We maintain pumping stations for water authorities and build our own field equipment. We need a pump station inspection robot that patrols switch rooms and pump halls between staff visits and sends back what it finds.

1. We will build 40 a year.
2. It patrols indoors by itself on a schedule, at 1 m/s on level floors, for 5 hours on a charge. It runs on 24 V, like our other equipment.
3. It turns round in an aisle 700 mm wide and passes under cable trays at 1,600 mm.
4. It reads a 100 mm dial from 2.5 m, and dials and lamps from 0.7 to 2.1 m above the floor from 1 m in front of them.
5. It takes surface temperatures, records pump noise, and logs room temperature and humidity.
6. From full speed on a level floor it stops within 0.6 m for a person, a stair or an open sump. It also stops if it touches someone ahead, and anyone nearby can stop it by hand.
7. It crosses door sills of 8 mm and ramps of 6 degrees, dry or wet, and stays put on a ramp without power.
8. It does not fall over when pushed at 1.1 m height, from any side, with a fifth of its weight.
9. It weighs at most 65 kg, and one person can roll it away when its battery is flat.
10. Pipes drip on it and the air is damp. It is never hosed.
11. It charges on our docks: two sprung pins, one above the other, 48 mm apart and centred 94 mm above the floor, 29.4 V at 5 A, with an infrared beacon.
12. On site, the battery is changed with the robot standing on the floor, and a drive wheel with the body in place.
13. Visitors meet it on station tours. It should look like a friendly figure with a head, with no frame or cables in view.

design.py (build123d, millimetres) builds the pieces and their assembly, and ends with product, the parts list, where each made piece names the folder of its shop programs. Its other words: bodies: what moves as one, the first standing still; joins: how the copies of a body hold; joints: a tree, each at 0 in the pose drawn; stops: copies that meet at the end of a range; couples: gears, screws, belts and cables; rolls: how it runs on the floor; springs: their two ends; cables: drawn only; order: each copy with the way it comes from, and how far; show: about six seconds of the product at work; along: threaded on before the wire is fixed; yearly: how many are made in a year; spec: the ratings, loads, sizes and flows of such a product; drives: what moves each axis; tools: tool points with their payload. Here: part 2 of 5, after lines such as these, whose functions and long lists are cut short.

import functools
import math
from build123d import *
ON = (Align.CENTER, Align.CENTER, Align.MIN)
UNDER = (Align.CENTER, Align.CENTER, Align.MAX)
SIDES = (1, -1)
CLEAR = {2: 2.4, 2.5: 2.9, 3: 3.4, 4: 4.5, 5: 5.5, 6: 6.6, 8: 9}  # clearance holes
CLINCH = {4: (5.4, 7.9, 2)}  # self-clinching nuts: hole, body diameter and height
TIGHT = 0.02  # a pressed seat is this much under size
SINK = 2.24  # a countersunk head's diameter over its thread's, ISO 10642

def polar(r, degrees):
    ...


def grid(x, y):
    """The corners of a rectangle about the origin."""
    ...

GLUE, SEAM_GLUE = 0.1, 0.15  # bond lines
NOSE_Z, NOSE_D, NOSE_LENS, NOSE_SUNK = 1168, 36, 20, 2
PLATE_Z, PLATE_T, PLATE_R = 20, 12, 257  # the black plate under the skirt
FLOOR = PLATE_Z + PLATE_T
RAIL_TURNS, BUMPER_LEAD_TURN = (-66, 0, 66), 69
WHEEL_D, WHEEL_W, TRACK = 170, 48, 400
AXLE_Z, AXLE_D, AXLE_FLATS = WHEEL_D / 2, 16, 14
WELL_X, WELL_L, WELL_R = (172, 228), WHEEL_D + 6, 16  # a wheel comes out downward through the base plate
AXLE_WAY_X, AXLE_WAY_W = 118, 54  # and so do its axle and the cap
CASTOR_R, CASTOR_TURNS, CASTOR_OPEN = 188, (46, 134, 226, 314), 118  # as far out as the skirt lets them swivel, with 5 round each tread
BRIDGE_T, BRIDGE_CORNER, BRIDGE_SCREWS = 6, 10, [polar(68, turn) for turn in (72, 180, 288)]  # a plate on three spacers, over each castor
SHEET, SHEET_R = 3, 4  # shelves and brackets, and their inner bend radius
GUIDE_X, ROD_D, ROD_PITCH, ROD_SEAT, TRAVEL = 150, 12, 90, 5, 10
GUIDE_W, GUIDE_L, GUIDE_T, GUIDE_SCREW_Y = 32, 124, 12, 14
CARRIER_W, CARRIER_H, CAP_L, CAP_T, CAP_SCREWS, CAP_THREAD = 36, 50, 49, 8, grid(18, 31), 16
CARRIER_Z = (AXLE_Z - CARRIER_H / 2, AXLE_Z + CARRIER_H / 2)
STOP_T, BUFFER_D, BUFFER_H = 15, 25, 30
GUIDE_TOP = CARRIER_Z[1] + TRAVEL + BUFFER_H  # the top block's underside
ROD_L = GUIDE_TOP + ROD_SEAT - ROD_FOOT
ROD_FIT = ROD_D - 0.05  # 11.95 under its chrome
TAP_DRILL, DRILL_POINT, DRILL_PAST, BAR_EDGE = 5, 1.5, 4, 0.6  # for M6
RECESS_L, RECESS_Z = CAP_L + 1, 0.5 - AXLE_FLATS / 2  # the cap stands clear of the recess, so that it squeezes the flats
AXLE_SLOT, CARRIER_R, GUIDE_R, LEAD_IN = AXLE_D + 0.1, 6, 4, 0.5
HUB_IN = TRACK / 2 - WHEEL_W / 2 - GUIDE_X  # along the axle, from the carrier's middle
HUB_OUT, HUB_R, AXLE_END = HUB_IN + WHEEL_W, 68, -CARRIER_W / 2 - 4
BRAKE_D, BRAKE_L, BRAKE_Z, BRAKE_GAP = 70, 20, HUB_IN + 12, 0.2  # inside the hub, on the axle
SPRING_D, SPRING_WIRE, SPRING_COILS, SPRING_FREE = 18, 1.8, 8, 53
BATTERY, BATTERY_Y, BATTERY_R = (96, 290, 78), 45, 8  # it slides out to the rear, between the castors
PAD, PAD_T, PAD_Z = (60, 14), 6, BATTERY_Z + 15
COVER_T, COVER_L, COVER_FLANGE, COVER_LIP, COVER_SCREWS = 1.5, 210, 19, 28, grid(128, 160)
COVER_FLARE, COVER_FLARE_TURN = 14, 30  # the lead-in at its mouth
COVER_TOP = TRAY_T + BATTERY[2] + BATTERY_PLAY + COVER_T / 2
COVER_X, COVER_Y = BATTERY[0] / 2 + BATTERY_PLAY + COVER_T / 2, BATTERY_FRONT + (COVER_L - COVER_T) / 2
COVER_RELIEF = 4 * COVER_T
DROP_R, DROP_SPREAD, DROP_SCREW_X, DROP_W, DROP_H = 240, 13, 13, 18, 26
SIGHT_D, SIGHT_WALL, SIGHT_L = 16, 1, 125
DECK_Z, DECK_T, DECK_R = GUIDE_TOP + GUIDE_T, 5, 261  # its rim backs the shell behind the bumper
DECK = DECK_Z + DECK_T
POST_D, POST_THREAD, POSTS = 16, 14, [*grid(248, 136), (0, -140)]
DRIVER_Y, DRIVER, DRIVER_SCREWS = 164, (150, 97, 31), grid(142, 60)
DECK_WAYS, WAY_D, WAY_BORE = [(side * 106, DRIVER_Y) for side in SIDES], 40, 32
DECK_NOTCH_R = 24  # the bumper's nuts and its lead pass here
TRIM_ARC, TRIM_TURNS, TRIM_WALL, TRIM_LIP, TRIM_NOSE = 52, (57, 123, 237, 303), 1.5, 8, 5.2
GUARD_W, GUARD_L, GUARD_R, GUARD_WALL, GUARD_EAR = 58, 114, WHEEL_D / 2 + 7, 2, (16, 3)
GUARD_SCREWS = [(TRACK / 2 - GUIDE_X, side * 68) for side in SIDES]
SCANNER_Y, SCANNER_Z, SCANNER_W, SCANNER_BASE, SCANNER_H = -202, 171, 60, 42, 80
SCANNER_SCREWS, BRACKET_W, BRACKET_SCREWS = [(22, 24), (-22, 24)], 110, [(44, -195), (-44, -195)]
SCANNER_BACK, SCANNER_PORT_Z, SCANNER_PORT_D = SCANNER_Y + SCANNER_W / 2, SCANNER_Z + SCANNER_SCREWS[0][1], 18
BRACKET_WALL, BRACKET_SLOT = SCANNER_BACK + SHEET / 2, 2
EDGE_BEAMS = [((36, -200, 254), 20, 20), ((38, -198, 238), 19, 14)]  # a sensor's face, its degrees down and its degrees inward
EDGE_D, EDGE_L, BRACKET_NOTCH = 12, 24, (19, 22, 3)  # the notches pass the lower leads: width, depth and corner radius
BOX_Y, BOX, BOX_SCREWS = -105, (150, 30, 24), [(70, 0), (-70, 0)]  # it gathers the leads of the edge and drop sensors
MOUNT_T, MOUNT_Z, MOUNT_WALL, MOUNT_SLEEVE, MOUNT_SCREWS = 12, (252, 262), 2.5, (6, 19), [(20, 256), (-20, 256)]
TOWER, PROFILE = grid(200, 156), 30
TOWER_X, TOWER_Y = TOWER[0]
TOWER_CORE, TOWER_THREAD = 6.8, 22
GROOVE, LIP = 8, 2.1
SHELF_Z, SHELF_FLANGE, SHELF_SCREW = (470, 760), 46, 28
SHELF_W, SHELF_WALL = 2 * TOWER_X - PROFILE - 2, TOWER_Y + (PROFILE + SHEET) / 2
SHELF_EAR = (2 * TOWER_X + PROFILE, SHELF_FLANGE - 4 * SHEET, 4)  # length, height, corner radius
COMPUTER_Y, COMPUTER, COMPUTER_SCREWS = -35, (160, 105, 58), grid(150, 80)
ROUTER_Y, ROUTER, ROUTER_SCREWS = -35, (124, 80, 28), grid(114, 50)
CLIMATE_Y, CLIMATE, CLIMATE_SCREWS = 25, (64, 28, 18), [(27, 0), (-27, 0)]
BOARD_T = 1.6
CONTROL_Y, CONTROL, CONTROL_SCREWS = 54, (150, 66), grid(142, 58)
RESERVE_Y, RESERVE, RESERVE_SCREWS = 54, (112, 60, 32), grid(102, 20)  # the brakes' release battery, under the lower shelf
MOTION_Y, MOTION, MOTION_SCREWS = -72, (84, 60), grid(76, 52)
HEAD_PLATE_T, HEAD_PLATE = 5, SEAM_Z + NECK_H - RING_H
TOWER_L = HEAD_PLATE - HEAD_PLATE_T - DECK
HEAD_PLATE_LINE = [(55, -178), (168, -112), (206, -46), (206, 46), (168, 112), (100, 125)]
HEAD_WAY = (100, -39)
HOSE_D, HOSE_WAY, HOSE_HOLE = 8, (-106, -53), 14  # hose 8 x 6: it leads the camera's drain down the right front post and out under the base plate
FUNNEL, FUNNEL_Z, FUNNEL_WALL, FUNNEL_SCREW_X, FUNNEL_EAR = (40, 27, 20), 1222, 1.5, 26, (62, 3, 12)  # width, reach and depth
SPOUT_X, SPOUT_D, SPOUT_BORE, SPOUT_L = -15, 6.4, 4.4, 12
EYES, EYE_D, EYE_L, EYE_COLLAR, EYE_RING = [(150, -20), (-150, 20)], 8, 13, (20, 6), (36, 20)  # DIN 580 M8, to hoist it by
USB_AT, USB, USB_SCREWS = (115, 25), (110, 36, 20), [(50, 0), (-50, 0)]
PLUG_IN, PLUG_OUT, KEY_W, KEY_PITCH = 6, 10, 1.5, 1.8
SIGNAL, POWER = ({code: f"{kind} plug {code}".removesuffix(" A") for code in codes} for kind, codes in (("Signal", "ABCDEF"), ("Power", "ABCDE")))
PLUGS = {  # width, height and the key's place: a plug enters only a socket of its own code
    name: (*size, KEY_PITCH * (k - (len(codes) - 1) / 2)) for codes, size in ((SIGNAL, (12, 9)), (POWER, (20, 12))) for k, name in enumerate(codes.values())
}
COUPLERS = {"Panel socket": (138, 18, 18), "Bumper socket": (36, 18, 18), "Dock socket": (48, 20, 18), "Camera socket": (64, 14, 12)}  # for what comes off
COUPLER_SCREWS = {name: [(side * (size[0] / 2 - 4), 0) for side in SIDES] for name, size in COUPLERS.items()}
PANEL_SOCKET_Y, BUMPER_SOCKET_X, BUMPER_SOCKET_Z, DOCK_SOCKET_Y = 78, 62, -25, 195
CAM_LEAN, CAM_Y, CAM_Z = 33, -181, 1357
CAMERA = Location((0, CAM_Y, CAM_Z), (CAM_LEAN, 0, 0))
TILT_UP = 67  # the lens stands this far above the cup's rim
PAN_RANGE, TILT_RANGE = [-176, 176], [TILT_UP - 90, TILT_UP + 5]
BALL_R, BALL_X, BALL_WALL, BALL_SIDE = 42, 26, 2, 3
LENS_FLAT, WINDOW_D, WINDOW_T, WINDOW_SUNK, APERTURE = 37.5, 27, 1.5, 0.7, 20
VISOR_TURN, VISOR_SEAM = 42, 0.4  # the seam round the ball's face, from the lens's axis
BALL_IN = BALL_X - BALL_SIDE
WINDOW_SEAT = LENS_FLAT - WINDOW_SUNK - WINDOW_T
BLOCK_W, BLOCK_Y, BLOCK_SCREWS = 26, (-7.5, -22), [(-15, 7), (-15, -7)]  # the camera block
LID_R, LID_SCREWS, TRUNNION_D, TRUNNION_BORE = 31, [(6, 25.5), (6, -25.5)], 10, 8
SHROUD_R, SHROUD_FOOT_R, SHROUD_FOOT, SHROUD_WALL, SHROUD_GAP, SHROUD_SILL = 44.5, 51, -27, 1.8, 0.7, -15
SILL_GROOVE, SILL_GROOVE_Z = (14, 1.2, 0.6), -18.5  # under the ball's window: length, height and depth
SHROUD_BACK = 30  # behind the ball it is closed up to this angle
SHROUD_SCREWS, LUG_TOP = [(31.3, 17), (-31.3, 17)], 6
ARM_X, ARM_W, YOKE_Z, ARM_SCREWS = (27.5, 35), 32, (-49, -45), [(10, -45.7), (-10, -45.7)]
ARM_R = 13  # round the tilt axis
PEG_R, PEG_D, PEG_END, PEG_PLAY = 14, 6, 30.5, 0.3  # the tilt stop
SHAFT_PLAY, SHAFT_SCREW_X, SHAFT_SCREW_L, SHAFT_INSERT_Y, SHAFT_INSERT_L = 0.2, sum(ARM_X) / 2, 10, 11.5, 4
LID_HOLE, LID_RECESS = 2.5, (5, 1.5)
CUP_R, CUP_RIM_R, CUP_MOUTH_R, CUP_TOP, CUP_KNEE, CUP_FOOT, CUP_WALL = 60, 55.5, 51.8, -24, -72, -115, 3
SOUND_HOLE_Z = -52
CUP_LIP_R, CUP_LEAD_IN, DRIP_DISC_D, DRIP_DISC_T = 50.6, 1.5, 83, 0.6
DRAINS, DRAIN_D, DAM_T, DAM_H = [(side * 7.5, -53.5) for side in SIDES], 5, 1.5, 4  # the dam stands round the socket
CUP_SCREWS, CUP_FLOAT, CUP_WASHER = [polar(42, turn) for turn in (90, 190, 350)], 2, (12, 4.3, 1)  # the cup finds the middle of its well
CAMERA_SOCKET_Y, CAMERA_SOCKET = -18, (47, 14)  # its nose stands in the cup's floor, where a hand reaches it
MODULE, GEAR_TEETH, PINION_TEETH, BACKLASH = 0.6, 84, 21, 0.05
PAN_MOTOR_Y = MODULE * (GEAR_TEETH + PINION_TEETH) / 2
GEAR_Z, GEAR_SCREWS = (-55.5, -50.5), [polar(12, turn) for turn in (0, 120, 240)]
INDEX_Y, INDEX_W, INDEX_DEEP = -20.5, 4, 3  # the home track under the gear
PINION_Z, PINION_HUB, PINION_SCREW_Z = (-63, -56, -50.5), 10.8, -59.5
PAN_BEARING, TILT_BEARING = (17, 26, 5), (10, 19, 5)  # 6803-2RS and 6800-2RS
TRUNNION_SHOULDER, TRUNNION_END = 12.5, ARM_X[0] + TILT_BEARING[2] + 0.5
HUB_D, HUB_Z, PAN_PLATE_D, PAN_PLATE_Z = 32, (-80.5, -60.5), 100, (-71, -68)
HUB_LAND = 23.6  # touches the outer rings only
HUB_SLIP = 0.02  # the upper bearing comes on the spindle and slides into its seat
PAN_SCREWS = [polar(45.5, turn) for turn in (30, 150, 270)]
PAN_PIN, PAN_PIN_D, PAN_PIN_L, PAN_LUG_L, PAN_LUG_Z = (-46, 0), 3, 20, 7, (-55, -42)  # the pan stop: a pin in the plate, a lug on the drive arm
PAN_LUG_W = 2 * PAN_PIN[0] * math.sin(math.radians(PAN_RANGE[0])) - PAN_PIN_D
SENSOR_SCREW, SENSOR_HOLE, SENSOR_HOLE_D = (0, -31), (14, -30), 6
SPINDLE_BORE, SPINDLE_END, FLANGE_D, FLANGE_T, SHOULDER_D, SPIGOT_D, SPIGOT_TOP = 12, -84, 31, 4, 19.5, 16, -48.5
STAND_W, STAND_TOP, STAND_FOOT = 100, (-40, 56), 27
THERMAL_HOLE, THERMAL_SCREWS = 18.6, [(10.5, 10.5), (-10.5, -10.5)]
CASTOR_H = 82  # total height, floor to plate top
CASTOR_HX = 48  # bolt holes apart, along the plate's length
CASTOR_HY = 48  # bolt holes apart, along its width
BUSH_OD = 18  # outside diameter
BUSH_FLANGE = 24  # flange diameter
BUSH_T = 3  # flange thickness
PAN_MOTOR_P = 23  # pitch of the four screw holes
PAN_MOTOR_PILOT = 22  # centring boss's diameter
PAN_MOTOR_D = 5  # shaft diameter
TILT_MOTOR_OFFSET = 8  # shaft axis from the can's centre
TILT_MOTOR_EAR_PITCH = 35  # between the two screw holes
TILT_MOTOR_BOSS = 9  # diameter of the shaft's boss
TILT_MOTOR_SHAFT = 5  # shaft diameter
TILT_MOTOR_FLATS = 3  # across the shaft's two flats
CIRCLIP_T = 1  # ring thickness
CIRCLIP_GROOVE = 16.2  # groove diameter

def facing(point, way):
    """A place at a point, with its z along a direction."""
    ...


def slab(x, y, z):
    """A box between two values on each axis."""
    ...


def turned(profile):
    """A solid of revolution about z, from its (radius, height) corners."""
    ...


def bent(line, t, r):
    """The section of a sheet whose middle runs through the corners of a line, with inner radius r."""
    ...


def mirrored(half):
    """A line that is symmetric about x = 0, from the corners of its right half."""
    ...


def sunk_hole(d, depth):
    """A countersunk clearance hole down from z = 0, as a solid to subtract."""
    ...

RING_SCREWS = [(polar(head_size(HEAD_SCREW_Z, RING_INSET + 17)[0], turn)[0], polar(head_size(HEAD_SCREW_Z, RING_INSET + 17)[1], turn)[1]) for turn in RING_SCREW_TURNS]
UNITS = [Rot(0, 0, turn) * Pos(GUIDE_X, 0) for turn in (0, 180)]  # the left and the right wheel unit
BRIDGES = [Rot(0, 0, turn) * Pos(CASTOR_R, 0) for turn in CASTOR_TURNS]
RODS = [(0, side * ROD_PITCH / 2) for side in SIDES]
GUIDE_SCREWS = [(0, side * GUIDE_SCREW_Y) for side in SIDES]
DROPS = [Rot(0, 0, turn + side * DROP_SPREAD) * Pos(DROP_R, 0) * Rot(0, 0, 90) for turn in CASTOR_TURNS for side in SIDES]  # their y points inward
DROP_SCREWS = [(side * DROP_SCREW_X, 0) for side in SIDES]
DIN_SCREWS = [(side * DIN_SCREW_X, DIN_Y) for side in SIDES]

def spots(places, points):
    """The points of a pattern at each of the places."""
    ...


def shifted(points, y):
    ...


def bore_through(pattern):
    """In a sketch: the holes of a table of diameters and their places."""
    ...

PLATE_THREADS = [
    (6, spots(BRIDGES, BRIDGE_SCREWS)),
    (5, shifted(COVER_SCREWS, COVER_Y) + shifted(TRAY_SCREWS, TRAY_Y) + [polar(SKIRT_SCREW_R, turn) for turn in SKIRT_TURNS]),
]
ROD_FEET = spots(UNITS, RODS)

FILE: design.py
def base_outline():
    with BuildSketch() as well:
        with Locations((sum(WELL_X) / 2, 0)):
            Rectangle(WELL_X[1] - WELL_X[0], WELL_L)
        with Locations(((AXLE_WAY_X + WELL_X[1]) / 2, 0)):
            Rectangle(WELL_X[1] - AXLE_WAY_X, AXLE_WAY_W)
        fillet(well.vertices(), WELL_R)
    with BuildSketch() as opening:  # a castor's, with a notch under each of its drop sensors
        Circle(CASTOR_OPEN / 2)
        for side in SIDES:
            end = Vector(polar(DROP_R, side * DROP_SPREAD)) - Vector(CASTOR_R, 0)
            SlotCenterPoint(end / 2, end, SIGHT_D)
        fillet([v for v in opening.vertices() if abs(v.Y) > 1 and math.isclose(math.hypot(v.X, v.Y), CASTOR_OPEN / 2, abs_tol=0.1)], 4)
    with BuildSketch() as outline:
        Circle(PLATE_R)
        with PolarLocations(0, 2):
            add(well.sketch, mode=Mode.SUBTRACT)
        with Locations(*BRIDGES):
            add(opening.sketch, mode=Mode.SUBTRACT)
    return outline.sketch


def make_base_plate():
    with BuildPart() as plate:
        with BuildSketch():
            add(base_outline())
            bore_through([(CLEAR[6], ROD_FEET), (CLEAR[HOSE_D], [HOSE_WAY]), *PLATE_THREADS])
        extrude(amount=PLATE_T)
        with Locations(*[(x, y, PLATE_T) for x, y in ROD_FEET]):
            CounterSinkHole(ROD_D / 2, ROD_D / 2 + LEAD_IN, ROD_SEAT, 90)
        with Locations(*[Pos(x, y) * Rot(180, 0, 0) for x, y in POSTS]):
            add(sunk_hole(6, PLATE_T), mode=Mode.SUBTRACT)
    return plate.part


CASTOR_SCREWS, BRIDGE_LIFT = grid(CASTOR_HX, CASTOR_HY), CASTOR_H - FLOOR


def make_castor_bridge():
    with BuildPart() as bridge:
        with BuildSketch():
            Polygon(*BRIDGE_SCREWS, align=None)
            offset(amount=BRIDGE_CORNER)
            bore_through([(6, CASTOR_SCREWS), (CLEAR[6], BRIDGE_SCREWS)])
        extrude(amount=BRIDGE_T)
    return bridge.part


def make_bridge_spacer():
    end = [(CLEAR[6] / 2, 0), (POST_D / 2 - BAR_EDGE, 0), (POST_D / 2, BAR_EDGE)]
    return turned(end + [(r, BRIDGE_LIFT - z) for r, z in end[::-1]])


def make_guide_block():
    """Holds the rods' upper ends, upside down under the deck."""
    with BuildPart() as block:
        with BuildSketch():
            RectangleRounded(GUIDE_W, GUIDE_L, GUIDE_R)
            bore_through([(6, [(0, 0), *GUIDE_SCREWS])])
        extrude(amount=GUIDE_T)
        with Locations(*[(x, y, GUIDE_T) for x, y in RODS]):
            CounterSinkHole(ROD_D / 2, ROD_D / 2 + LEAD_IN, ROD_SEAT, 90)
        with Locations(*[Pos(x, y) * Rot(180, 0, 0) for x, y in RODS]):
            add(sunk_hole(6, GUIDE_T), mode=Mode.SUBTRACT)
    return block.part


def tapped_bar(d, length):
    """A round bar with chamfered ends and an M6 thread in each."""
    deep = POST_THREAD + DRILL_PAST
    end = [(0, deep + DRILL_POINT), (TAP_DRILL / 2, deep), (TAP_DRILL / 2, POST_THREAD), (3, POST_THREAD), (3, 0), (d / 2 - BAR_EDGE, 0), (d / 2, BAR_EDGE)]
    return turned(end + [(r, length - z) for r, z in end[::-1]])


def make_guide_rod():
    return tapped_bar(ROD_FIT, ROD_L)


def make_deck_post():
    return tapped_bar(POST_D, DECK_Z - FLOOR)


def make_wheel_carrier():
    """Slides on the rods; the hub motor's axle lies in its cross slot. The axle's centre is the origin."""
    low = -CARRIER_H / 2
    with BuildPart() as carrier:
        with BuildSketch():
            RectangleRounded(CARRIER_W, GUIDE_L, CARRIER_R)
        extrude(amount=CARRIER_H / 2, both=True)
        with Locations(*RODS):
            Hole((BUSH_OD - TIGHT) / 2)
        chamfer(carrier.edges(Select.LAST).filter_by(GeomType.CIRCLE), LEAD_IN)
        add(slab((-CARRIER_W, CARRIER_W), (-RECESS_L / 2, RECESS_L / 2), (low, RECESS_Z)), mode=Mode.SUBTRACT)
        add(slab((-CARRIER_W, CARRIER_W), (-AXLE_SLOT / 2, AXLE_SLOT / 2), (low, AXLE_FLATS / 2)), mode=Mode.SUBTRACT)
        with Locations(*[(x, y, RECESS_Z) for x, y in CAP_SCREWS]):
            Cylinder(3, CAP_THREAD, align=ON, mode=Mode.SUBTRACT)
            Cylinder(TAP_DRILL / 2, CARRIER_H, align=ON, mode=Mode.SUBTRACT)
    return carrier.part


def make_axle_cap():
    with BuildPart() as cap:
        with BuildSketch():
            RectangleRounded(CARRIER_W, CAP_L, 3)
            bore_through([(CLEAR[6], CAP_SCREWS)])
        extrude(amount=CAP_T)
    return cap.part


def tube(outside, inside, length):
    return turned([(inside / 2, 0), (outside / 2, 0), (outside / 2, length), (inside / 2, length)])


def make_stop_ring():
    return tube(BUSH_FLANGE, ROD_D + 0.2, STOP_T)


def make_sight_tube():
    """Keeps leads and splashes out of a drop sensor's beam."""
    return tube(SIGHT_D, SIGHT_D - 2 * SIGHT_WALL, SIGHT_L)


SPRING_Z = CARRIER_Z[1] + BUSH_T


def make_wheel_spring():
    return tube(SPRING_D, SPRING_D - 2 * SPRING_WIRE, GUIDE_TOP - SPRING_Z)


COVER_HAT = mirrored([(COVER_X, COVER_TOP), (COVER_X, COVER_T / 2), (COVER_X + COVER_FLANGE, COVER_T / 2)])
COVER_MOUTH = Vector(COVER_L / 2, COVER_TOP)
COVER_LIPS = [(-COVER_L / 2, COVER_TOP - COVER_LIP), (-COVER_L / 2, COVER_TOP), COVER_MOUTH, COVER_MOUTH + polar(COVER_FLARE, COVER_FLARE_TURN)]


def make_battery_cover():
    """A tunnel with a stop at the front and a flared mouth at the rear."""
    with BuildPart() as cover:
        extrude(Plane.XZ * bent(COVER_HAT, COVER_T, COVER_T), amount=COVER_L / 2 - COVER_RELIEF, both=True)
        extrude(Plane.YZ * bent(COVER_LIPS, COVER_T, COVER_T), amount=COVER_X - COVER_RELIEF, both=True)
        with Locations(*COVER_SCREWS):
            Cylinder(CLEAR[5] / 2, 4 * COVER_T, mode=Mode.SUBTRACT)
    return cover.part


def make_battery_pad():
    with BuildPart() as pad:
        with BuildSketch():
            RectangleRounded(*PAD, 2)
        extrude(amount=PAD_T)
    return pad.part


DECK_THREADS = [
    (5, DIN_SCREWS + BRACKET_SCREWS), (4, shifted(DRIVER_SCREWS, DRIVER_Y) + spots(UNITS, GUARD_SCREWS)),
    (3, spots(DROPS, DROP_SCREWS) + shifted(COUPLER_SCREWS["Dock socket"], DOCK_SOCKET_Y) + shifted(BOX_SCREWS, BOX_Y)),
]
DECK_SCREWS = POSTS + spots(UNITS, GUIDE_SCREWS)


def make_deck():
    with BuildPart() as deck:
        with BuildSketch() as outline:
            Circle(DECK_R)
            bore_through([(2 * DECK_NOTCH_R, [polar(DECK_R, 270 + turn) for turn in RAIL_TURNS])])
            fillet([v for v in outline.vertices() if v.Y < -DECK_NOTCH_R and math.isclose(math.hypot(v.X, v.Y), DECK_R, abs_tol=0.1)], 3)
            with Locations(*[(side * TRACK / 2, 0) for side in SIDES]):
                RectangleRounded(GUARD_W, GUARD_L, 3, mode=Mode.SUBTRACT)
            bore_through([(CLEAR[6], DECK_SCREWS), (CLEAR[8], TOWER), *DECK_THREADS])
            bore_through([(WAY_D, DECK_WAYS), (HOSE_HOLE, [HOSE_WAY]), (SIGHT_D + 2 * GLUE, spots(DROPS, [(0, 0)]))])
        extrude(amount=DECK_T)
    return deck.part


def make_edge_trim():
    """Sits on the deck's rim; its soft nose guides the body down and takes up the play behind the bumper."""
    high = DECK_T + 2 * TRIM_WALL
    with BuildPart() as trim:
        with BuildSketch(Plane.XZ.rotated((0, 0, -TRIM_ARC / 2))) as section:
            with Locations((DECK_R - TRIM_LIP, DECK_T / 2)):
                Rectangle(TRIM_LIP + TRIM_NOSE, high, align=(Align.MIN, Align.CENTER))
                fillet(section.vertices().group_by(Axis.X)[-1], high / 2 - 0.2)
                Rectangle(TRIM_LIP, DECK_T, align=(Align.MIN, Align.CENTER), mode=Mode.SUBTRACT)
        revolve(axis=Axis.Z, revolution_arc=TRIM_ARC)
    return trim.part


def make_mudguard():
    """Closes the wheel's opening in the deck, in the wheel unit's frame; it clears the tyre at the top of its travel."""
    (wide, thick), (x, y) = GUARD_EAR, GUARD_SCREWS[0]
    axle = Location(Plane.YZ.offset(x).shift_origin((x, 0, AXLE_Z + TRAVEL - DECK)))
    with BuildPart() as guard:
        with Locations(axle):
            Cylinder(GUARD_R + GUARD_WALL, GUARD_W + 2 * GUARD_WALL)
        split(bisect_by=Plane.XY)
        with BuildSketch(), Locations((x, 0)):
            SlotCenterToCenter(2 * y, wide, rotation=90)
        extrude(amount=thick)
        with Locations(axle):
            Cylinder(GUARD_R, GUARD_W, mode=Mode.SUBTRACT)
        with Locations(*GUARD_SCREWS):
            Cylinder(CLEAR[4] / 2, 2 * thick, mode=Mode.SUBTRACT)
    return guard.part


BRACKET_TOP = SCANNER_Z + SCANNER_H + 10
BRACKET_LINE = [(SCANNER_Y - 8, DECK + SHEET / 2), (BRACKET_WALL, DECK + SHEET / 2), (BRACKET_WALL, BRACKET_TOP)]


def bracket_notches(top):
    """In a sketch: the notches in the bracket's upper corners."""
    wide, deep, r = BRACKET_NOTCH
    with Locations(*[(side * BRACKET_W / 2, top) for side in SIDES]):
        return RectangleRounded(2 * wide, 2 * deep, r, mode=Mode.PRIVATE)


def make_scanner_bracket():
    """Its upright slots let the scanner be levelled from side to side."""
    with BuildPart() as bracket:
        extrude(Plane.YZ * bent(BRACKET_LINE, SHEET, SHEET_R), amount=BRACKET_W / 2, both=True)
        with Locations(*[(x, y, DECK) for x, y in BRACKET_SCREWS]):
            Cylinder(CLEAR[5] / 2, 4 * SHEET, mode=Mode.SUBTRACT)
        with BuildSketch(Plane.XZ.offset(-BRACKET_WALL)):
            with Locations(*[(x, SCANNER_Z + z) for x, z in SCANNER_SCREWS]):
                SlotCenterToCenter(BRACKET_SLOT, CLEAR[3], rotation=90)
            with Locations((0, SCANNER_PORT_Z)):  # for the scanner's leads
                Circle(SCANNER_PORT_D / 2)
            with Locations(*MOUNT_SCREWS):
                Circle(CLEAR[3] / 2)
            add(bracket_notches(BRACKET_TOP))
        extrude(amount=SHEET, both=True, mode=Mode.SUBTRACT)
    return bracket.part


def edge_place(side, at, dip, inward):
    """An edge sensor's face, looking along its beam."""
    (level, down), (ahead, across) = polar(1, dip), polar(1, inward)
    return facing((side * at[0], *at[1:]), (-side * level * across, -level * ahead, -down))


EDGES = [edge_place(side, *beam) for beam in EDGE_BEAMS for side in SIDES]
MOUNT_INSERTS = [facing((x, SCANNER_BACK, z), (0, 1, 0)) for x, z in MOUNT_SCREWS]


def make_sensor_mount():
    """Holds the four edge sensors above and beside the scanner, behind its field of view."""
    (start, end), (x, y, z) = MOUNT_SLEEVE, EDGE_BEAMS[1][0]
    with BuildPart() as mount:
        add(slab((-x, x), (SCANNER_BACK - MOUNT_T, SCANNER_BACK), MOUNT_Z))
        for side in SIDES:  # webs between the upper and the lower sleeves
            add(slab((side * (x - EDGE_D / 4), side * (x + EDGE_D / 2)), (y + start + 2, y + end - 3), (z + EDGE_D / 2, MOUNT_Z[0] + 2)))
        with Locations(*[place * Pos(0, 0, -start) for place in EDGES]):
            Cylinder(EDGE_D / 2 + MOUNT_WALL, end - start, align=UNDER)
            Cylinder(EDGE_D / 2 + GLUE, 4 * EDGE_L, mode=Mode.SUBTRACT)
        with Locations(*MOUNT_INSERTS):
            Hole(2, 8)  # for M3 inserts
    return mount.part


# Tower


def profile_outline():
    """A 30 x 30 profile with a T-slot of 8 in each face."""
    a = PROFILE / 2
    half = [(GROOVE / 2, a), (GROOVE / 2, a - LIP), (8.25, a - LIP), (8.25, a - LIP - 3), (4.35, a - 9)]
    face = [(a - 1, a), *half, *[(-x, y) for x, y in half[::-1]], (1 - a, a)]
    return [(round(x * c - y * s, 3), round(x * s + y * c, 3)) for c, s in ((1, 0), (0, 1), (-1, 0), (0, -1)) for x, y in face]


def make_tower_post():
    with BuildPart() as post:
        with BuildSketch():
            Polygon(*profile_outline(), align=None)
            Circle(TOWER_CORE / 2, mode=Mode.SUBTRACT)
        extrude(amount=TOWER_L)
        with Locations((0, 0, TOWER_THREAD / 2), (0, 0, TOWER_L - TOWER_THREAD / 2)):
            Cylinder(4, TOWER_THREAD, mode=Mode.SUBTRACT)  # M8
    return post.part


SHELF_LINE = mirrored([(SHELF_WALL, -SHEET / 2), (SHELF_WALL, -SHELF_FLANGE)])
SHELF_NUTS = [shifted(COMPUTER_SCREWS, COMPUTER_Y), shifted(ROUTER_SCREWS, ROUTER_Y)]  # on the lower and on the upper shelf
SHELF_THREADS = shifted(CONTROL_SCREWS, CONTROL_Y) + shifted(CLIMATE_SCREWS, CLIMATE_Y) + shifted(COUPLER_SCREWS["Panel socket"], PANEL_SOCKET_Y)  # M3
SHELF_THREADS += shifted(RESERVE_SCREWS, RESERVE_Y)
SHELF_REAR = Location((BUMPER_SOCKET_X, SHELF_WALL + SHEET / 2, BUMPER_SOCKET_Z), (-90, 0, 0))
FLANGE_THREADS = [SHELF_REAR * Pos(point) for point in COUPLER_SCREWS["Bumper socket"]]  # M3


def make_shelf():
    """It lies between the posts, top at z = 0; the ears of its flanges reach across their slots."""
    with BuildPart() as shelf:
        extrude(Plane.YZ * bent(SHELF_LINE, SHEET, SHEET_R), amount=SHELF_W / 2, both=True)
        for side in SIDES:
            with BuildSketch(Plane.XZ.offset(side * SHELF_WALL)):
                with Locations((0, SHELF_EAR[1] / 2 - SHELF_FLANGE)):
                    RectangleRounded(*SHELF_EAR)
                bore_through([(CLEAR[5], [(x * TOWER_X, -SHELF_SCREW) for x in SIDES])])
            extrude(amount=SHEET / 2, both=True)
        for d, points in ((CLINCH[4][0], sum(SHELF_NUTS, [])), (3, SHELF_THREADS)):
            with Locations(*points):
                Cylinder(d / 2, 2 * SHEET + 1, mode=Mode.SUBTRACT)
        with Locations(*FLANGE_THREADS):
            Hole(1.5, SHEET)
    return shelf.part

def stand_line():
    """The middle of the camera stand's sheet, as (y, z): front foot, upright leg, sloping top, raking leg, rear foot."""
    front, rear = (tuple((CAMERA * Pos(0, y, CUP_FOOT - SHEET / 2)).position)[1:] for y in STAND_TOP)
    foot = HEAD_PLATE + SHEET / 2
    heel = rear[0] + (rear[1] - foot) * math.tan(math.radians(CAM_LEAN))
    return [(front[0] - STAND_FOOT, foot), (front[0], foot), front, rear, (heel, foot), (heel + STAND_FOOT, foot)]


STAND_SCREWS = [(side * 32, round(y)) for side in SIDES for y in (stand_line()[0][0] + 9, stand_line()[-1][0] - 9)]
STAND_FRONT = stand_line()[1][0]
TAB_SCREWS = [(side * x, y) for side in SIDES for x, y in RING_SCREWS]
HEAD_PLATE_THREADS = [(5, STAND_SCREWS + TAB_SCREWS), (3, shifted(MOTION_SCREWS, MOTION_Y) + spots([Pos(USB_AT)], USB_SCREWS))]


def make_head_plate():
    with BuildPart() as plate:
        with BuildSketch() as outline:
            Polygon(*mirrored(HEAD_PLATE_LINE), align=None)
            fillet(outline.vertices(), 12)
            bore_through([(CLEAR[8], TOWER + EYES), (WAY_D, [HEAD_WAY]), (HOSE_HOLE, [HOSE_WAY]), *HEAD_PLATE_THREADS])
        extrude(amount=HEAD_PLATE_T)
    return plate.part


STAND_WINDOW = [size + 1 for size in CAMERA_SOCKET]
STAND_THREADS = shifted(COUPLER_SCREWS["Camera socket"], CAMERA_SOCKET_Y)  # M3
STAND_FACE = STAND_FRONT - SHEET / 2
FUNNEL_SCREWS = [facing((side * FUNNEL_SCREW_X, STAND_FACE, FUNNEL_Z - FUNNEL_EAR[2] / 2), (0, -1, 0)) for side in SIDES]
SPOUT = (SPOUT_X, STAND_FACE - FUNNEL[1] / 2, FUNNEL_Z - FUNNEL[2] - SPOUT_L)


def make_camera_stand():
    with BuildPart() as stand:
        extrude(Plane.YZ * bent(stand_line(), SHEET, SHEET_R), amount=STAND_W / 2, both=True)
        with BuildSketch(Plane(CAMERA).offset(CUP_FOOT)):
            with Locations((0, CAMERA_SOCKET_Y)):
                RectangleRounded(*STAND_WINDOW, 2)
            with Locations(*STAND_THREADS):
                Circle(1.5)
            with Locations(*CUP_SCREWS):
                Circle(CLINCH[4][0] / 2)
        extrude(amount=-SHEET, mode=Mode.SUBTRACT)
        with BuildSketch(Plane.XZ.offset(-STAND_FRONT)), Locations((0, NOSE_Z)):
            Circle(THERMAL_HOLE / 2)  # for the thermal imager's lens
            with Locations(*THERMAL_SCREWS):
                Circle(CLEAR[3] / 2)
        extrude(amount=SHEET, both=True, mode=Mode.SUBTRACT)
        with Locations(*[(x, y, HEAD_PLATE) for x, y in STAND_SCREWS]):
            Cylinder(CLEAR[5] / 2, 4 * SHEET, mode=Mode.SUBTRACT)
        with Locations(*FUNNEL_SCREWS):
            Hole(1.5, SHEET)  # M3
    return stand.part


def funnel_form(inset):
    wide, reach, deep = FUNNEL
    with BuildPart() as form:
        with BuildSketch(Plane.XY.offset(FUNNEL_Z)), Locations((0, SPOUT[1])):
            RectangleRounded(wide - 2 * inset, reach - 2 * inset, 3 - inset)
        with BuildSketch(Plane.XY.offset(FUNNEL_Z - deep + inset)), Locations(SPOUT[:2]):
            RectangleRounded(10 - 2 * inset, 10 - 2 * inset, 3 - inset)
        loft()
    return form.part


def make_drip_funnel():
    """Stands under the cup's drains, over the thermal imager's lens; the hose goes on its spout."""
    long, thick, high = FUNNEL_EAR
    with BuildPart() as funnel:
        add(funnel_form(0))
        add(slab((-long / 2, long / 2), (STAND_FACE - thick, STAND_FACE), (FUNNEL_Z - high, FUNNEL_Z)))
        with Locations(SPOUT):
            Cylinder(SPOUT_D / 2, SPOUT_L, align=ON)
            Cylinder(SPOUT_BORE / 2, SPOUT_L + 2 * FUNNEL_WALL, align=ON, mode=Mode.SUBTRACT)
        add(funnel_form(FUNNEL_WALL), mode=Mode.SUBTRACT)
        with Locations(*FUNNEL_SCREWS):
            Cylinder(CLEAR[3] / 2, thick, align=ON, mode=Mode.SUBTRACT)
    return funnel.part


def bare_board(size, screws):
    with BuildPart() as board:
        with BuildSketch():
            Rectangle(*size)
            bore_through([(3.2, screws)])
        extrude(amount=BOARD_T)
    return board.part


def make_control_board():
    return bare_board(CONTROL, CONTROL_SCREWS)


def make_camera_board():
    return bare_board(MOTION, MOTION_SCREWS)


# Pan-tilt camera: each piece lies as it does in the camera, about the ball's centre


def along_x(x, points, way=1):
    """Places at x for points given as (y, z), facing along x."""
    return [facing((x, y, z), (way, 0, 0)) for y, z in points]


def make_camera_cup():
    floor, groove = CUP_FOOT + CUP_WALL, CUP_TOP - 5
    window = COUPLERS["Camera socket"][0], STAND_WINDOW[1] + 2 * CUP_FLOAT  # clears the socket and its screws' tips
    with BuildPart() as cup:
        with BuildSketch(Plane.XZ):
            with BuildLine():
                Polyline(
                    (CUP_R, CUP_KNEE), (CUP_R, CUP_FOOT + CUP_LEAD_IN), (CUP_R - CUP_LEAD_IN, CUP_FOOT), (0, CUP_FOOT), (0, floor),
                    (CUP_R - CUP_WALL, floor), (CUP_R - CUP_WALL, CUP_KNEE), (CUP_MOUTH_R, groove - 4), (CUP_LIP_R, groove - 4),
                    (CUP_LIP_R, groove - 2), (CUP_MOUTH_R, groove), (CUP_MOUTH_R, CUP_TOP), (CUP_MOUTH_R + 1, CUP_TOP),
                )
                RadiusArc((CUP_MOUTH_R + 1, CUP_TOP), (CUP_RIM_R, groove + 0.5), 5)
                Polyline((CUP_RIM_R, groove + 0.5), (CUP_RIM_R - 0.7, groove), (CUP_RIM_R + 0.3, groove - 0.6))  # the seam under the trim ring
                TangentArc((CUP_R, CUP_KNEE), (CUP_RIM_R + 0.3, groove - 0.6), tangent=(0, 1))
            make_face()
        revolve(axis=Axis.Z)
        for x, y in PAN_SCREWS:  # ribs that carry the pan plate
            with BuildSketch(Plane.XY.offset(floor).rotated((0, 0, math.degrees(math.atan2(y, x))))), Locations((math.hypot(x, y) + 4.5, 0)):
                SlotOverall(18, 9)
            extrude(amount=PAN_PLATE_Z[0] - floor)
        with Locations(*[(x, y, PAN_PLATE_Z[0]) for x, y in PAN_SCREWS]):
            Hole(2, 8)  # for M3 inserts
        with Locations(*[(x, y, floor) for x, y in CUP_SCREWS]):
            Hole(2 + CUP_FLOAT, CUP_WALL)
        with Locations(*[(x, y, floor) for x, y in DRAINS]):
            Hole(DRAIN_D / 2, CUP_WALL)
        with BuildSketch(Plane.XY.offset(floor)), Locations((0, CAMERA_SOCKET_Y)):
            RectangleRounded(*[size + 2 * DAM_T for size in window], 2 + DAM_T)
        extrude(amount=DAM_H)
        with BuildSketch(Plane.XY.offset(floor + DAM_H)), Locations((0, CAMERA_SOCKET_Y)):
            RectangleRounded(*window, 2)
        extrude(amount=-CUP_WALL - DAM_H, mode=Mode.SUBTRACT)
        with Locations(facing((0, -CUP_R, SOUND_HOLE_Z), (0, -1, 0))):
            Hole(0.8, 3 * CUP_WALL)  # sound hole
    return cup.part


PAN_MOTOR_SCREWS = shifted(grid(PAN_MOTOR_P, PAN_MOTOR_P), PAN_MOTOR_Y)
PAN_MOTOR_SEAT = PAN_MOTOR_PILOT + 0.05


def hub_bore():
    (low, high), width = HUB_Z, PAN_BEARING[2]
    upper, lower = (PAN_BEARING[1] + HUB_SLIP) / 2, (PAN_BEARING[1] - TIGHT / 2) / 2
    return [
        (upper + 0.4, high), (upper, high - 0.4), (upper, high - width), (HUB_LAND / 2, high - width), (HUB_LAND / 2, low + width),
        (lower, low + width), (lower, low + 0.4), (lower + 0.4, low),
    ]


def make_pan_plate():
    (low, high), (under, top) = HUB_Z, PAN_PLATE_Z
    with BuildPart() as plate:
        add(turned([*hub_bore(), (HUB_D / 2, low), (HUB_D / 2, under), (PAN_PLATE_D / 2, under), (PAN_PLATE_D / 2, top), (HUB_D / 2, top), (HUB_D / 2, high)]))
        for d, points in (
            (PAN_MOTOR_SEAT, [(0, PAN_MOTOR_Y)]), (CLEAR[2.5], PAN_MOTOR_SCREWS), (CLEAR[3], PAN_SCREWS), (2.5, [SENSOR_SCREW]),
            (SENSOR_HOLE_D, [SENSOR_HOLE]), (PAN_PIN_D - TIGHT, [PAN_PIN]),
        ):
            with Locations(*[(x, y, top) for x, y in points]):
                Hole(d / 2, top - under)
    return plate.part


CIRCLIP_Z, CIRCLIP_SLOT = HUB_Z[0] - CIRCLIP_T, 1.1


def spindle_sides():
    """The spindle's outline from each end to its flange: the journal, and the gear's spigot."""
    journal, spigot, top = (PAN_BEARING[0] + TIGHT / 2) / 2, (SPIGOT_D - 0.04) / 2, GEAR_Z[0]
    lower = [
        (journal - 0.5, SPINDLE_END), (journal, SPINDLE_END + 0.5), (journal, HUB_Z[1]), (SHOULDER_D / 2, HUB_Z[1]),
        (SHOULDER_D / 2, top - FLANGE_T), (FLANGE_D / 2, top - FLANGE_T),
    ]
    return lower, [(spigot - 0.5, SPIGOT_TOP), (spigot, SPIGOT_TOP - 0.5), (spigot, top), (FLANGE_D / 2, top)]


def make_pan_spindle():
    lower, upper = spindle_sides()
    with BuildPart() as spindle:
        add(turned([(SPINDLE_BORE / 2, SPINDLE_END), *lower, *upper[::-1], (SPINDLE_BORE / 2, SPIGOT_TOP)]))
        with Locations((0, 0, HUB_Z[0] - CIRCLIP_SLOT)):
            add(tube(FLANGE_D, CIRCLIP_GROOVE, CIRCLIP_SLOT), mode=Mode.SUBTRACT)
        with Locations(*[(x, y, GEAR_Z[0]) for x, y in GEAR_SCREWS]):
            Hole(1.5, FLANGE_T)  # M3
    return spindle.part


def teeth(count):
    """The outline of an involute spur gear, 20 degrees, with a tooth on +x."""
    pitch = MODULE * count / 2
    base, root, tip = pitch * math.cos(math.radians(20)), pitch - 1.25 * MODULE, pitch + MODULE
    involute = lambda r: math.tan(a := math.acos(min(base / r, 1))) - a
    half = lambda r: math.degrees(math.pi / 2 / count - BACKLASH / 2 / pitch + involute(pitch) - involute(r))
    radii, edges = (max(root, base), pitch, tip), []
    for turn in [360 * k / count for k in range(count)]:
        rise, fall = ([polar(r, turn + way * half(r)) for r in radii[::-way]] for way in (-1, 1))
        gap = [(radii[0], 0), *[(root, 0), (root, 1)] * (base > root), (radii[0], 1)]
        floor = [polar(r, turn + half(root) + far * (360 / count - 2 * half(root))) for r, far in gap]
        edges += [
            Edge.make_three_point_arc(*rise), Edge.make_line(rise[-1], fall[0]), Edge.make_three_point_arc(*fall),
            *[Edge.make_line(*pair) for pair in zip(floor, floor[1:])],
        ]
    return Face(Wire(edges))


def make_pan_gear():
    """The home sensor sees the track on one side of the middle and the plain face on the other, so it tells which way home lies."""
    with BuildPart() as gear:
        with BuildSketch(Plane.XY.offset(GEAR_Z[0])):
            add(teeth(GEAR_TEETH))
            bore_through([(SPIGOT_D, [(0, 0)]), (CLEAR[3], GEAR_SCREWS)])
        extrude(amount=GEAR_Z[1] - GEAR_Z[0])
        with BuildSketch(Plane.XY.offset(GEAR_Z[0])):
            SlotArc(CenterArc((0, 0), -INDEX_Y, 270, PAN_RANGE[1], mode=Mode.PRIVATE), INDEX_W)
        extrude(amount=INDEX_DEEP, mode=Mode.SUBTRACT)
    return gear.part


def make_pan_pinion():
    low, step, top = PINION_Z
    with BuildPart() as pinion:
        extrude(Pos(0, 0, step) * teeth(PINION_TEETH), amount=top - step)
        with Locations((0, 0, low)):
            Cylinder(PINION_HUB / 2, step - low, align=ON)
            Cylinder(PAN_MOTOR_D / 2, top - low, align=ON, mode=Mode.SUBTRACT)
        with Locations(facing((0, 0, PINION_SCREW_Z), (-1, 0, 0))):
            Cylinder(1.5, PINION_HUB, align=ON, mode=Mode.SUBTRACT)  # M3
    return pinion.part


def arm_outline():
    """A yoke arm, as (y, z), with the lug for the shroud."""
    lug = SHROUD_SCREWS[0][1] + 4
    with BuildSketch() as arm:
        Polygon(
            (-ARM_W / 2, YOKE_Z[0]), (ARM_W / 2, YOKE_Z[0]), (ARM_W / 2, -12), (lug, -6), (lug, LUG_TOP), (0, LUG_TOP), (0, 0), (-ARM_R, 0),
            (-19, -6), (-19, -10), (-ARM_W / 2, -14), align=None,
        )
        Circle(ARM_R)
    return arm.sketch


def make_yoke():
    """The turntable and the arm that holds the tilt bearing."""
    (low, top), (inner, outer) = YOKE_Z, ARM_X
    with BuildPart() as yoke:
        extrude(Plane.YZ.offset(-outer) * arm_outline(), amount=outer - inner, dir=(1, 0, 0))
        add(slab((-inner, inner), (-ARM_W / 2, ARM_W / 2), YOKE_Z))
        add(slab((inner - 11.5, inner), (-ARM_W / 2, ARM_W / 2), (top, top + 2.6)))
        with Locations((0, 0, GEAR_Z[1])):
            Cylinder(FLANGE_D / 2, low - GEAR_Z[1], align=ON)
            Cylinder(SPIGOT_D / 2 + 0.1, 10, align=ON, mode=Mode.SUBTRACT)
        with Locations(*[(x, y, top) for x, y in GEAR_SCREWS]):
            Hole(CLEAR[3] / 2, top - GEAR_Z[1])
        add(slab((-outer, 0), (-3, 3), (low + 1, top + 7)), mode=Mode.SUBTRACT)  # the cable's way
        with Locations(*along_x(-inner, [(0, 0)])):
            CounterSinkHole((TILT_BEARING[1] + GLUE) / 2, TILT_BEARING[1] / 2 + 0.4, TILT_BEARING[2], 90)
            Hole(TILT_BEARING[1] / 2 - 1.5, outer - inner)
        with Locations(*along_x(inner, ARM_SCREWS)):
            Hole(1.1, 10)
        with Locations((*SHROUD_SCREWS[1], LUG_TOP)):
            Hole(0.85, 9)
    return yoke.part


def make_drip_disc():
    """Bonded under the yoke: it sheds water over its lower edge, clear of the gears, the bearings and the motor."""
    return tube(DRIP_DISC_D, FLANGE_D + 2 * GLUE, DRIP_DISC_T)


TILT_SWEEP = TILT_RANGE[1] - TILT_RANGE[0]
PEG_PATH = CenterArc((0, 0), PEG_R, 270 - TILT_SWEEP / 2, TILT_SWEEP)
PEG = polar(PEG_R, 270 + TILT_UP - sum(TILT_RANGE) / 2)  # it hangs straight down in the middle of the range


def make_drive_arm():
    """Holds the tilt motor's shaft by its flats and a set screw. The ball's peg ends its travel in the groove, and the motor homes there.
    Its lug passes over the pinion and meets the pin at both ends of the pan."""
    (inner, outer), (low, top) = ARM_X, PAN_LUG_Z
    heel, tip = (side * PAN_LUG_L / 2 - PAN_PIN[0] for side in (-1, 1))
    with BuildPart() as arm:
        with BuildSketch(Plane.YZ.offset(inner)):
            add(arm_outline())
            bore_through([(3.2, ARM_SCREWS)])
        extrude(amount=outer - inner)
        with BuildSketch(Plane.XZ):
            Polygon((outer, YOKE_Z[0]), (heel, YOKE_Z[0]), (heel, low), (tip, low), (tip, top), (outer, top + PAN_LUG_L), align=None)
        extrude(amount=PAN_LUG_W / 2, both=True)
        with BuildSketch(Plane.YZ.offset(inner)):
            Circle((TILT_MOTOR_SHAFT + SHAFT_PLAY) / 2)
            Rectangle(TILT_MOTOR_FLATS + SHAFT_PLAY, 2 * TILT_MOTOR_SHAFT, mode=Mode.INTERSECT)
        extrude(amount=outer - inner, mode=Mode.SUBTRACT)
        with BuildSketch(Plane.YZ.offset(inner)):
            SlotArc(PEG_PATH, PEG_D + 2 * PEG_PLAY)
        extrude(amount=PEG_END + 2 * PEG_PLAY - inner, dir=(1, 0, 0), mode=Mode.SUBTRACT)
        with Locations(facing((SHAFT_SCREW_X, 0, 0), (0, -1, 0))):
            Cylinder(CLEAR[3] / 2, ARM_W, align=ON, mode=Mode.SUBTRACT)
            with Locations((0, 0, SHAFT_INSERT_Y - SHAFT_INSERT_L - 1)):
                Cylinder(2, ARM_W, align=ON, mode=Mode.SUBTRACT)  # for an M3 insert
        with Locations((*SHROUD_SCREWS[0], LUG_TOP)):
            Hole(0.85, 9)
    return arm.part


def bell(inset):
    """The shroud's outside, or its room: a dome that flares to the foot."""
    r, foot = SHROUD_R - inset, SHROUD_FOOT_R - 1.2 * inset
    with BuildPart() as dome:
        with BuildSketch(Plane.XZ):
            with BuildLine():
                CenterArc((0, 0), r, 0, 90)
                TangentArc((r, 0), (foot, CUP_TOP), tangent=(0, -1))
                Polyline((foot, CUP_TOP), (foot, SHROUD_FOOT - inset), (0, SHROUD_FOOT - inset), (0, r))
            make_face()
        revolve(axis=Axis.Z)
    return dome.part


def make_shroud():
    wide = BALL_X + SHROUD_GAP
    with BuildPart() as shroud:
        add(bell(0) - bell(SHROUD_WALL))
        for x, y in SHROUD_SCREWS:
            with BuildSketch(Plane.XY.offset(LUG_TOP), mode=Mode.PRIVATE) as boss:
                SlotCenterPoint((1.2 * x, 1.2 * y), (x, y), 7.8)
            add(extrude(boss.sketch, amount=SHROUD_R, mode=Mode.PRIVATE) & bell(SHROUD_WALL / 2))
        with BuildSketch(Plane.XZ) as opening:  # the ball's window, in front
            with Locations((0, SHROUD_SILL)):
                Rectangle(2 * wide, 2 * SHROUD_R, align=(Align.CENTER, Align.MIN))
            fillet(opening.vertices().group_by(Axis.Y)[0], 20)
        extrude(amount=CUP_R, mode=Mode.SUBTRACT)
        with BuildSketch(Plane.YZ):  # and over the top
            back = polar(CUP_R, SHROUD_BACK)
            Polygon((0, 0), back, (back[0], CUP_R), (0, CUP_R), align=None)
        extrude(amount=wide, both=True, mode=Mode.SUBTRACT)
        with BuildSketch(Plane.XZ, mode=Mode.PRIVATE) as groove, Locations((0, SILL_GROOVE_Z)):
            SlotOverall(*SILL_GROOVE[:2])
        add(extrude(Plane.XZ * groove.sketch_local, amount=CUP_R, mode=Mode.PRIVATE) - bell(SILL_GROOVE[2]), mode=Mode.SUBTRACT)
        with Locations(*[(x, y, LUG_TOP) for x, y in SHROUD_SCREWS]):
            Cylinder(1.3, SHROUD_R, align=ON, mode=Mode.SUBTRACT)
            with Locations((0, 0, 3)):
                Cylinder(2.4, SHROUD_R, align=ON, mode=Mode.SUBTRACT)
    return shroud.part


TILT_SCREWS = [(TILT_MOTOR_OFFSET, side * TILT_MOTOR_EAR_PITCH / 2) for side in SIDES]
ON_ITS_SIDE = Location(Plane.YZ)  # a sphere's poles lie on the tilt axis


def make_camera_ball():
    """The tilting ball, open on one side for its lid."""
    with BuildPart() as ball:
        add(ON_ITS_SIDE * Solid.make_sphere(BALL_R) & slab((-BALL_X, BALL_X), (-LENS_FLAT, BALL_R + 1), (-BALL_R - 1, BALL_R + 1)))
        add(ON_ITS_SIDE * Solid.make_sphere(BALL_R - BALL_WALL) & slab((-BALL_IN + 2, BALL_IN), (1.5 - WINDOW_SEAT, BALL_R), (-BALL_R, BALL_R)), mode=Mode.SUBTRACT)
        with Locations(*along_x(-BALL_X, [(0, 0)], -1)):
            CounterBoreHole(LID_R - 1.5, LID_R + 0.15, BALL_SIDE, 2 * BALL_SIDE)
        for y, z in LID_SCREWS:  # bosses for the lid
            with BuildSketch(Plane.YZ.offset(-BALL_IN), mode=Mode.PRIVATE) as boss, Locations((y, z + math.copysign(7, z))):
                SlotCenterToCenter(14, 6.5, rotation=90)
            add(extrude(boss.sketch, amount=10, mode=Mode.PRIVATE) & ON_ITS_SIDE * Solid.make_sphere(BALL_R - BALL_WALL / 2))
        with Locations(*along_x(-BALL_IN, LID_SCREWS, -1)):
            Hole(0.85, 10)
        add(slab((BLOCK_W / 2, BALL_IN), (BLOCK_Y[0] - 2, BLOCK_Y[1] + 1), (-11, 11)))  # seat of the camera block
        with Locations(*along_x(BALL_X, [PEG])):
            Cylinder(PEG_D / 2, PEG_END - BALL_X, align=ON)
        with Locations(*along_x(BALL_X, BLOCK_SCREWS)):
            add(sunk_hole(3, BALL_X - BLOCK_W / 2), mode=Mode.SUBTRACT)
        with Locations(*along_x(BALL_X, TILT_SCREWS)):
            Hole(2, BALL_SIDE)  # for M3 inserts
        with Locations(*along_x(BALL_X, [(0, 0)])):
            Hole(TILT_MOTOR_BOSS / 2 + 0.25, BALL_SIDE)
        with Locations(facing((0, -LENS_FLAT, 0), (0, -1, 0))):
            CounterBoreHole(APERTURE / 2, WINDOW_D / 2 + GLUE, LENS_FLAT - WINDOW_SEAT, 6)
            Torus(WINDOW_D / 2 + 2.8, 0.5, mode=Mode.SUBTRACT)  # the ring round the lens
        ahead, across = polar(BALL_R, VISOR_TURN)
        with Locations(facing((0, -ahead, 0), (0, -1, 0))):
            Torus(across, VISOR_SEAM, mode=Mode.SUBTRACT)
    return ball.part


def lid_outline():
    r, step = (TRUNNION_D + TIGHT / 2) / 2, ARM_X[0]
    return [
        (r - 0.4, TRUNNION_END), (r, TRUNNION_END - 0.4), (r, step), (TRUNNION_SHOULDER / 2, step), (TRUNNION_SHOULDER / 2, BALL_X),
        (LID_R, BALL_X), (LID_R, BALL_IN),
    ]


def make_ball_lid():
    """Closes the ball and carries its hollow trunnion; z is the tilt axis, outward."""
    with BuildPart() as lid:
        add(turned([(TRUNNION_BORE / 2, TRUNNION_END), *lid_outline(), (TRUNNION_BORE / 2, BALL_IN)]))
        with Locations(*[(x, y, BALL_X) for x, y in LID_SCREWS]):
            CounterBoreHole(LID_HOLE / 2, LID_RECESS[0] / 2, LID_RECESS[1], BALL_SIDE)
    return lid.part


# Bought units, drawn to their outside sizes


def hexagon_socket(d, top):
    """The room for a screw's key, as a solid to subtract."""
    with BuildSketch(Plane.XY.offset(top)) as key:
        RegularPolygon(0.31 * d, 6, major_radius=False)
    return extrude(key.sketch, amount=-0.35 * d)


def shank(d, length):
    return [(0, -length), (0.38 * d, -length), (d / 2, 0.12 * d - length)]


@functools.cache
def button_screw(d, length):
    """ISO 7380."""
    head, high = {3: 5.7, 4: 7.6, 5: 9.5, 6: 10.5, 8: 14}[d] / 2, 0.55 * d
    with BuildPart() as screw:
        with BuildSketch(Plane.XZ):
            with BuildLine():
                Polyline((0.4 * d, high), (0, high), *shank(d, length), (d / 2, 0), (head, 0), (head, 0.15 * high))
                RadiusArc((0.4 * d, high), (head, 0.15 * high), 0.9 * d)
            make_face()
        revolve(axis=Axis.Z)
        add(hexagon_socket(d, high), mode=Mode.SUBTRACT)
    return screw.part


@functools.cache
def sunk_screw(d, length):
    """ISO 10642."""
    return turned([*shank(d, length), (d / 2, (1 - SINK) * d / 2), (SINK * d / 2, 0), (0, 0)]) - hexagon_socket(d, 0)


@functools.cache
def cap_screw(d, length):
    """ISO 4762."""
    head = {2.5: 4.5, 3: 5.5, 6: 10}[d] / 2
    return turned([*shank(d, length), (d / 2, 0), (head, 0), (head, 0.9 * d), (0.9 * head, d), (0, d)]) - hexagon_socket(d, d)


@functools.cache
def tapping_screw(d, length):
    return turned([(0, -length), (0.1 * d, -length), (d / 2, 0.8 * d - length), (d / 2, 0), (0.95 * d, 0), (0.95 * d, 0.48 * d), (0.63 * d, 0.83 * d), (0, 0.83 * d)])


def set_screw(d, length):
    return turned([*shank(d, length), (d / 2, 0), (0, 0)]) - hexagon_socket(0.8 * d, 0)


@functools.cache
def nut(d, across, high):
    with BuildPart() as part:
        with BuildSketch():
            RegularPolygon(across / 2, 6, major_radius=False)
            Circle(d / 2, mode=Mode.SUBTRACT)
        extrude(amount=high)
    return part.part


def lock_nut(d):
    """ISO 10511."""
    across, low, high = {3: (5.5, 2.4, 4), 4: (7, 3.2, 5), 5: (8, 4.7, 6.2)}[d]
    return nut(d, across, low) + turned([(d / 2, low), (0.47 * across, low), (0.4 * across, high), (d / 2, high)])


def clinch_nut(d):
    shank, body, high = CLINCH[d]
    return turned([(d / 2, -0.9), (shank / 2, -0.9), (shank / 2, 0), (body / 2, 0), (body / 2, high), (d / 2, high)])


def insert(d, length):
    return turned([(d / 2, 0), (d / 2, -length), (d / 2 + 0.5, -length), (d / 2 + 0.5, 0)])


def dowel(d, length):
    return turned([(0, 0), (d / 2 - 0.5, 0), (d / 2, 0.5), (d / 2, length - 0.5), (d / 2 - 0.5, length), (0, length)])


def inner_ring(bore, outside, width):
    return tube(bore + 2.9, bore, width)


def outer_ring(bore, outside, width):
    return tube(outside, bore + 3.3, width)


def grommet(hole, bore, panel):
    lip, high = hole / 2 + (1.5 if hole > 20 else 1), min(hole / 5, 2)
    return turned([(bore / 2, -high), (lip, -high), (lip, 0), (hole / 2, 0), (hole / 2, panel), (lip, panel), (lip, panel + high), (bore / 2, panel + high)])


def make_buffer():
    return turned([(0, -BUFFER_H), (BUFFER_D / 2 - 2, -BUFFER_H), (BUFFER_D / 2, 2 - BUFFER_H), (BUFFER_D / 2, 0), (3, 0), (3, 10), (0, 10)])


def make_hub_stator():
    """The hub motor's fixed axle with its flats, and the wound stator on it."""
    seat = CARRIER_W / 2
    with BuildPart() as stator:
        add(turned([
            (4, AXLE_END), (AXLE_D / 2 - 1, AXLE_END), (AXLE_D / 2, AXLE_END + 1), (AXLE_D / 2, seat), (11, seat), (11, BRAKE_Z),
            (24, BRAKE_Z), (24, HUB_OUT - 10), (7.5, HUB_OUT - 10), (7.5, HUB_OUT - 3.5), (0, HUB_OUT - 3.5), (0, AXLE_END + 12),
            (4, AXLE_END + 12),
        ]))
        for side in SIDES:
            add(slab((-AXLE_D, AXLE_D), (side * AXLE_FLATS / 2, side * AXLE_D), (AXLE_END, seat)), mode=Mode.SUBTRACT)
        with BuildSketch(Plane.XY.offset(HUB_IN + 12)):
            Circle(38)
            with PolarLocations(46, 27):
                Rectangle(20, 7)
        extrude(amount=WHEEL_W - 24)
        add(make_hub_brake(), mode=Mode.SUBTRACT)
    return stator.part


def make_hub_brake():
    """The brake's coil, springs and armature; without current they grip the disc on the rotor's cover."""
    return turned([(11, BRAKE_Z), (BRAKE_D / 2, BRAKE_Z), (BRAKE_D / 2, BRAKE_Z + BRAKE_L), (11, BRAKE_Z + BRAKE_L)])


def make_hub_rotor():
    """The turning shell with its magnet ring, the brake's disc and the two covers that hold the bearings."""
    room = [
        (0, HUB_OUT - 3), (7.55, HUB_OUT - 3), (7.55, HUB_OUT - 9.8), (20, HUB_OUT - 9.8), (26, HUB_OUT - 5), (60, HUB_OUT - 5),
        (60, HUB_OUT - 12), (57, HUB_OUT - 12), (57, HUB_IN + 12), (60, HUB_IN + 12), (60, HUB_IN + 5), (26, HUB_IN + 5),
        (20, HUB_IN + 9.8), (BRAKE_D / 2, HUB_IN + 9.8), (BRAKE_D / 2, BRAKE_Z - BRAKE_GAP), (11.05, BRAKE_Z - BRAKE_GAP),
    ]
    return turned([*room, (11.05, HUB_IN), (24, HUB_IN), (28, HUB_IN + 2), (HUB_R, HUB_IN + 2), (HUB_R, HUB_OUT - 2), (28, HUB_OUT - 2), (24, HUB_OUT), (0, HUB_OUT)])


def make_hub_tyre():
    with BuildPart() as tyre:
        add(turned([(HUB_R, HUB_IN), (WHEEL_D / 2, HUB_IN), (WHEEL_D / 2, HUB_OUT), (HUB_R, HUB_OUT)]))
        fillet(tyre.edges().filter_by(GeomType.CIRCLE).group_by(SortBy.RADIUS)[-1], 9)
        with Locations(*[(0, 0, (HUB_IN + HUB_OUT) / 2 + side * 7) for side in SIDES]):
            Torus(WHEEL_D / 2, 1.5, mode=Mode.SUBTRACT)
    return tyre.part


def plug(kind, play=0.0):
    """A keyed plug with a barb on its latch; z = 0 is the socket's mouth. With play, the socket's room."""
    (w, h), key = (size / 2 + play for size in PLUGS[kind][:2]), PLUGS[kind][2]
    with BuildPart() as body:
        add(slab((-w, w), (-h, h), (-PLUG_IN, PLUG_OUT)))
        add(slab((key - KEY_W / 2 - play, key + KEY_W / 2 + play), (-h - 1, 0), (-PLUG_IN, PLUG_OUT)))
        with BuildSketch(Plane.YZ):
            Polygon((h, 1 - PLUG_IN), (h + 0.5, -2), (h, -2), align=None)
        extrude(amount=2 + play, both=True)
    return body.part


def port(point, way):
    """A socket's place on a unit, its width level."""
    return Location(Plane(point, (1, 0, 0) if way[2] else (-way[1], way[0], 0), way))


COMPUTER_SIDE, ROUTER_SIDE, DRIVER_SIDE = (screws[0][0] - 6 for screws in (COMPUTER_SCREWS, ROUTER_SCREWS, DRIVER_SCREWS))
SOCKETS = {  # by unit and use: the plug, and its place on the unit. Only the two like motors share a code, each on its own side of the deck.
    "Battery": {use: (POWER[code], port((-22, BATTERY[1] / 2, z), (0, 1, 0))) for use, code, z in (("output", "A", 62), ("charge", "B", 44))},
    "Wheel driver": {
        "supply": (POWER["D"], port((-12, -DRIVER[1] / 2, 17), (0, -1, 0))),
        **{
            use: (SIGNAL[code], port((x, 20, DRIVER[2]), (0, 0, 1)))
            for use, code, x in (("release", "A", -56), ("logic", "B", -34), ("can", "C", 8), ("encoders", "D", 34), ("stop", "E", 56))
        },
        **{use: (POWER["E"], port((side * DRIVER_SIDE, 0, 21), (side, 0, 0))) for use, side in zip(("left", "right"), SIDES)},
    },
    "Computer": {
        use: (SIGNAL[code], port((side * COMPUTER_SIDE, y, z), (side, 0, 0)))
        for use, code, side, y, z in (
            ("network", "A", 1, -19, 38), ("head", "C", 1, 11, 38), ("scanner", "D", 1, -5, 16),
            ("supply", "B", -1, 15, 16), ("speaker", "F", -1, 35, 38), ("serial", "E", -1, -15, 38),
        )
    },
    "Router": {
        use: (SIGNAL[code], port((side * ROUTER_SIDE, y, 15), (side, 0, 0))) for use, code, side, y in (("network", "A", 1, -22), ("supply", "B", -1, 0))
    },
    "USB hub": {
        use: (SIGNAL[code], port((16 * (k - 2), 0, USB[2]), (0, 0, 1)))
        for k, (use, code) in enumerate((("camera", "A"), ("right ear", "B"), ("computer", "C"), ("imager", "D"), ("left ear", "E")))
    },
    "Panel socket": {
        use: (kind, port((x, 0, COUPLERS["Panel socket"][2]), (0, 0, 1)))
        for use, kind, x in (
            ("main", POWER["A"], -46), ("charge", POWER["B"], -21), ("fan and speaker", SIGNAL["D"], 3), ("buttons", SIGNAL["E"], 25), ("release", SIGNAL["F"], 47),
        )
    },
    "Bumper socket": {"edge": (SIGNAL["F"], port((0, 0, COUPLERS["Bumper socket"][2]), (0, 0, 1)))},
    "Dock socket": {"block": (POWER["C"], port((0, -COUPLERS["Dock socket"][1] / 2, 10), (0, -1, 0)))},
    "Camera socket": {
        use: (SIGNAL[code], port((15 * (k - 1), 0, -SHEET - CUP_WALL), (0, 0, -1))) for k, (use, code) in enumerate((("tilt", "B"), ("pan", "F"), ("camera", "A")))
    },
}


def with_sockets(name, case):
    return case - [place * plug(kind, 0.05) for kind, place in SOCKETS[name].values()]
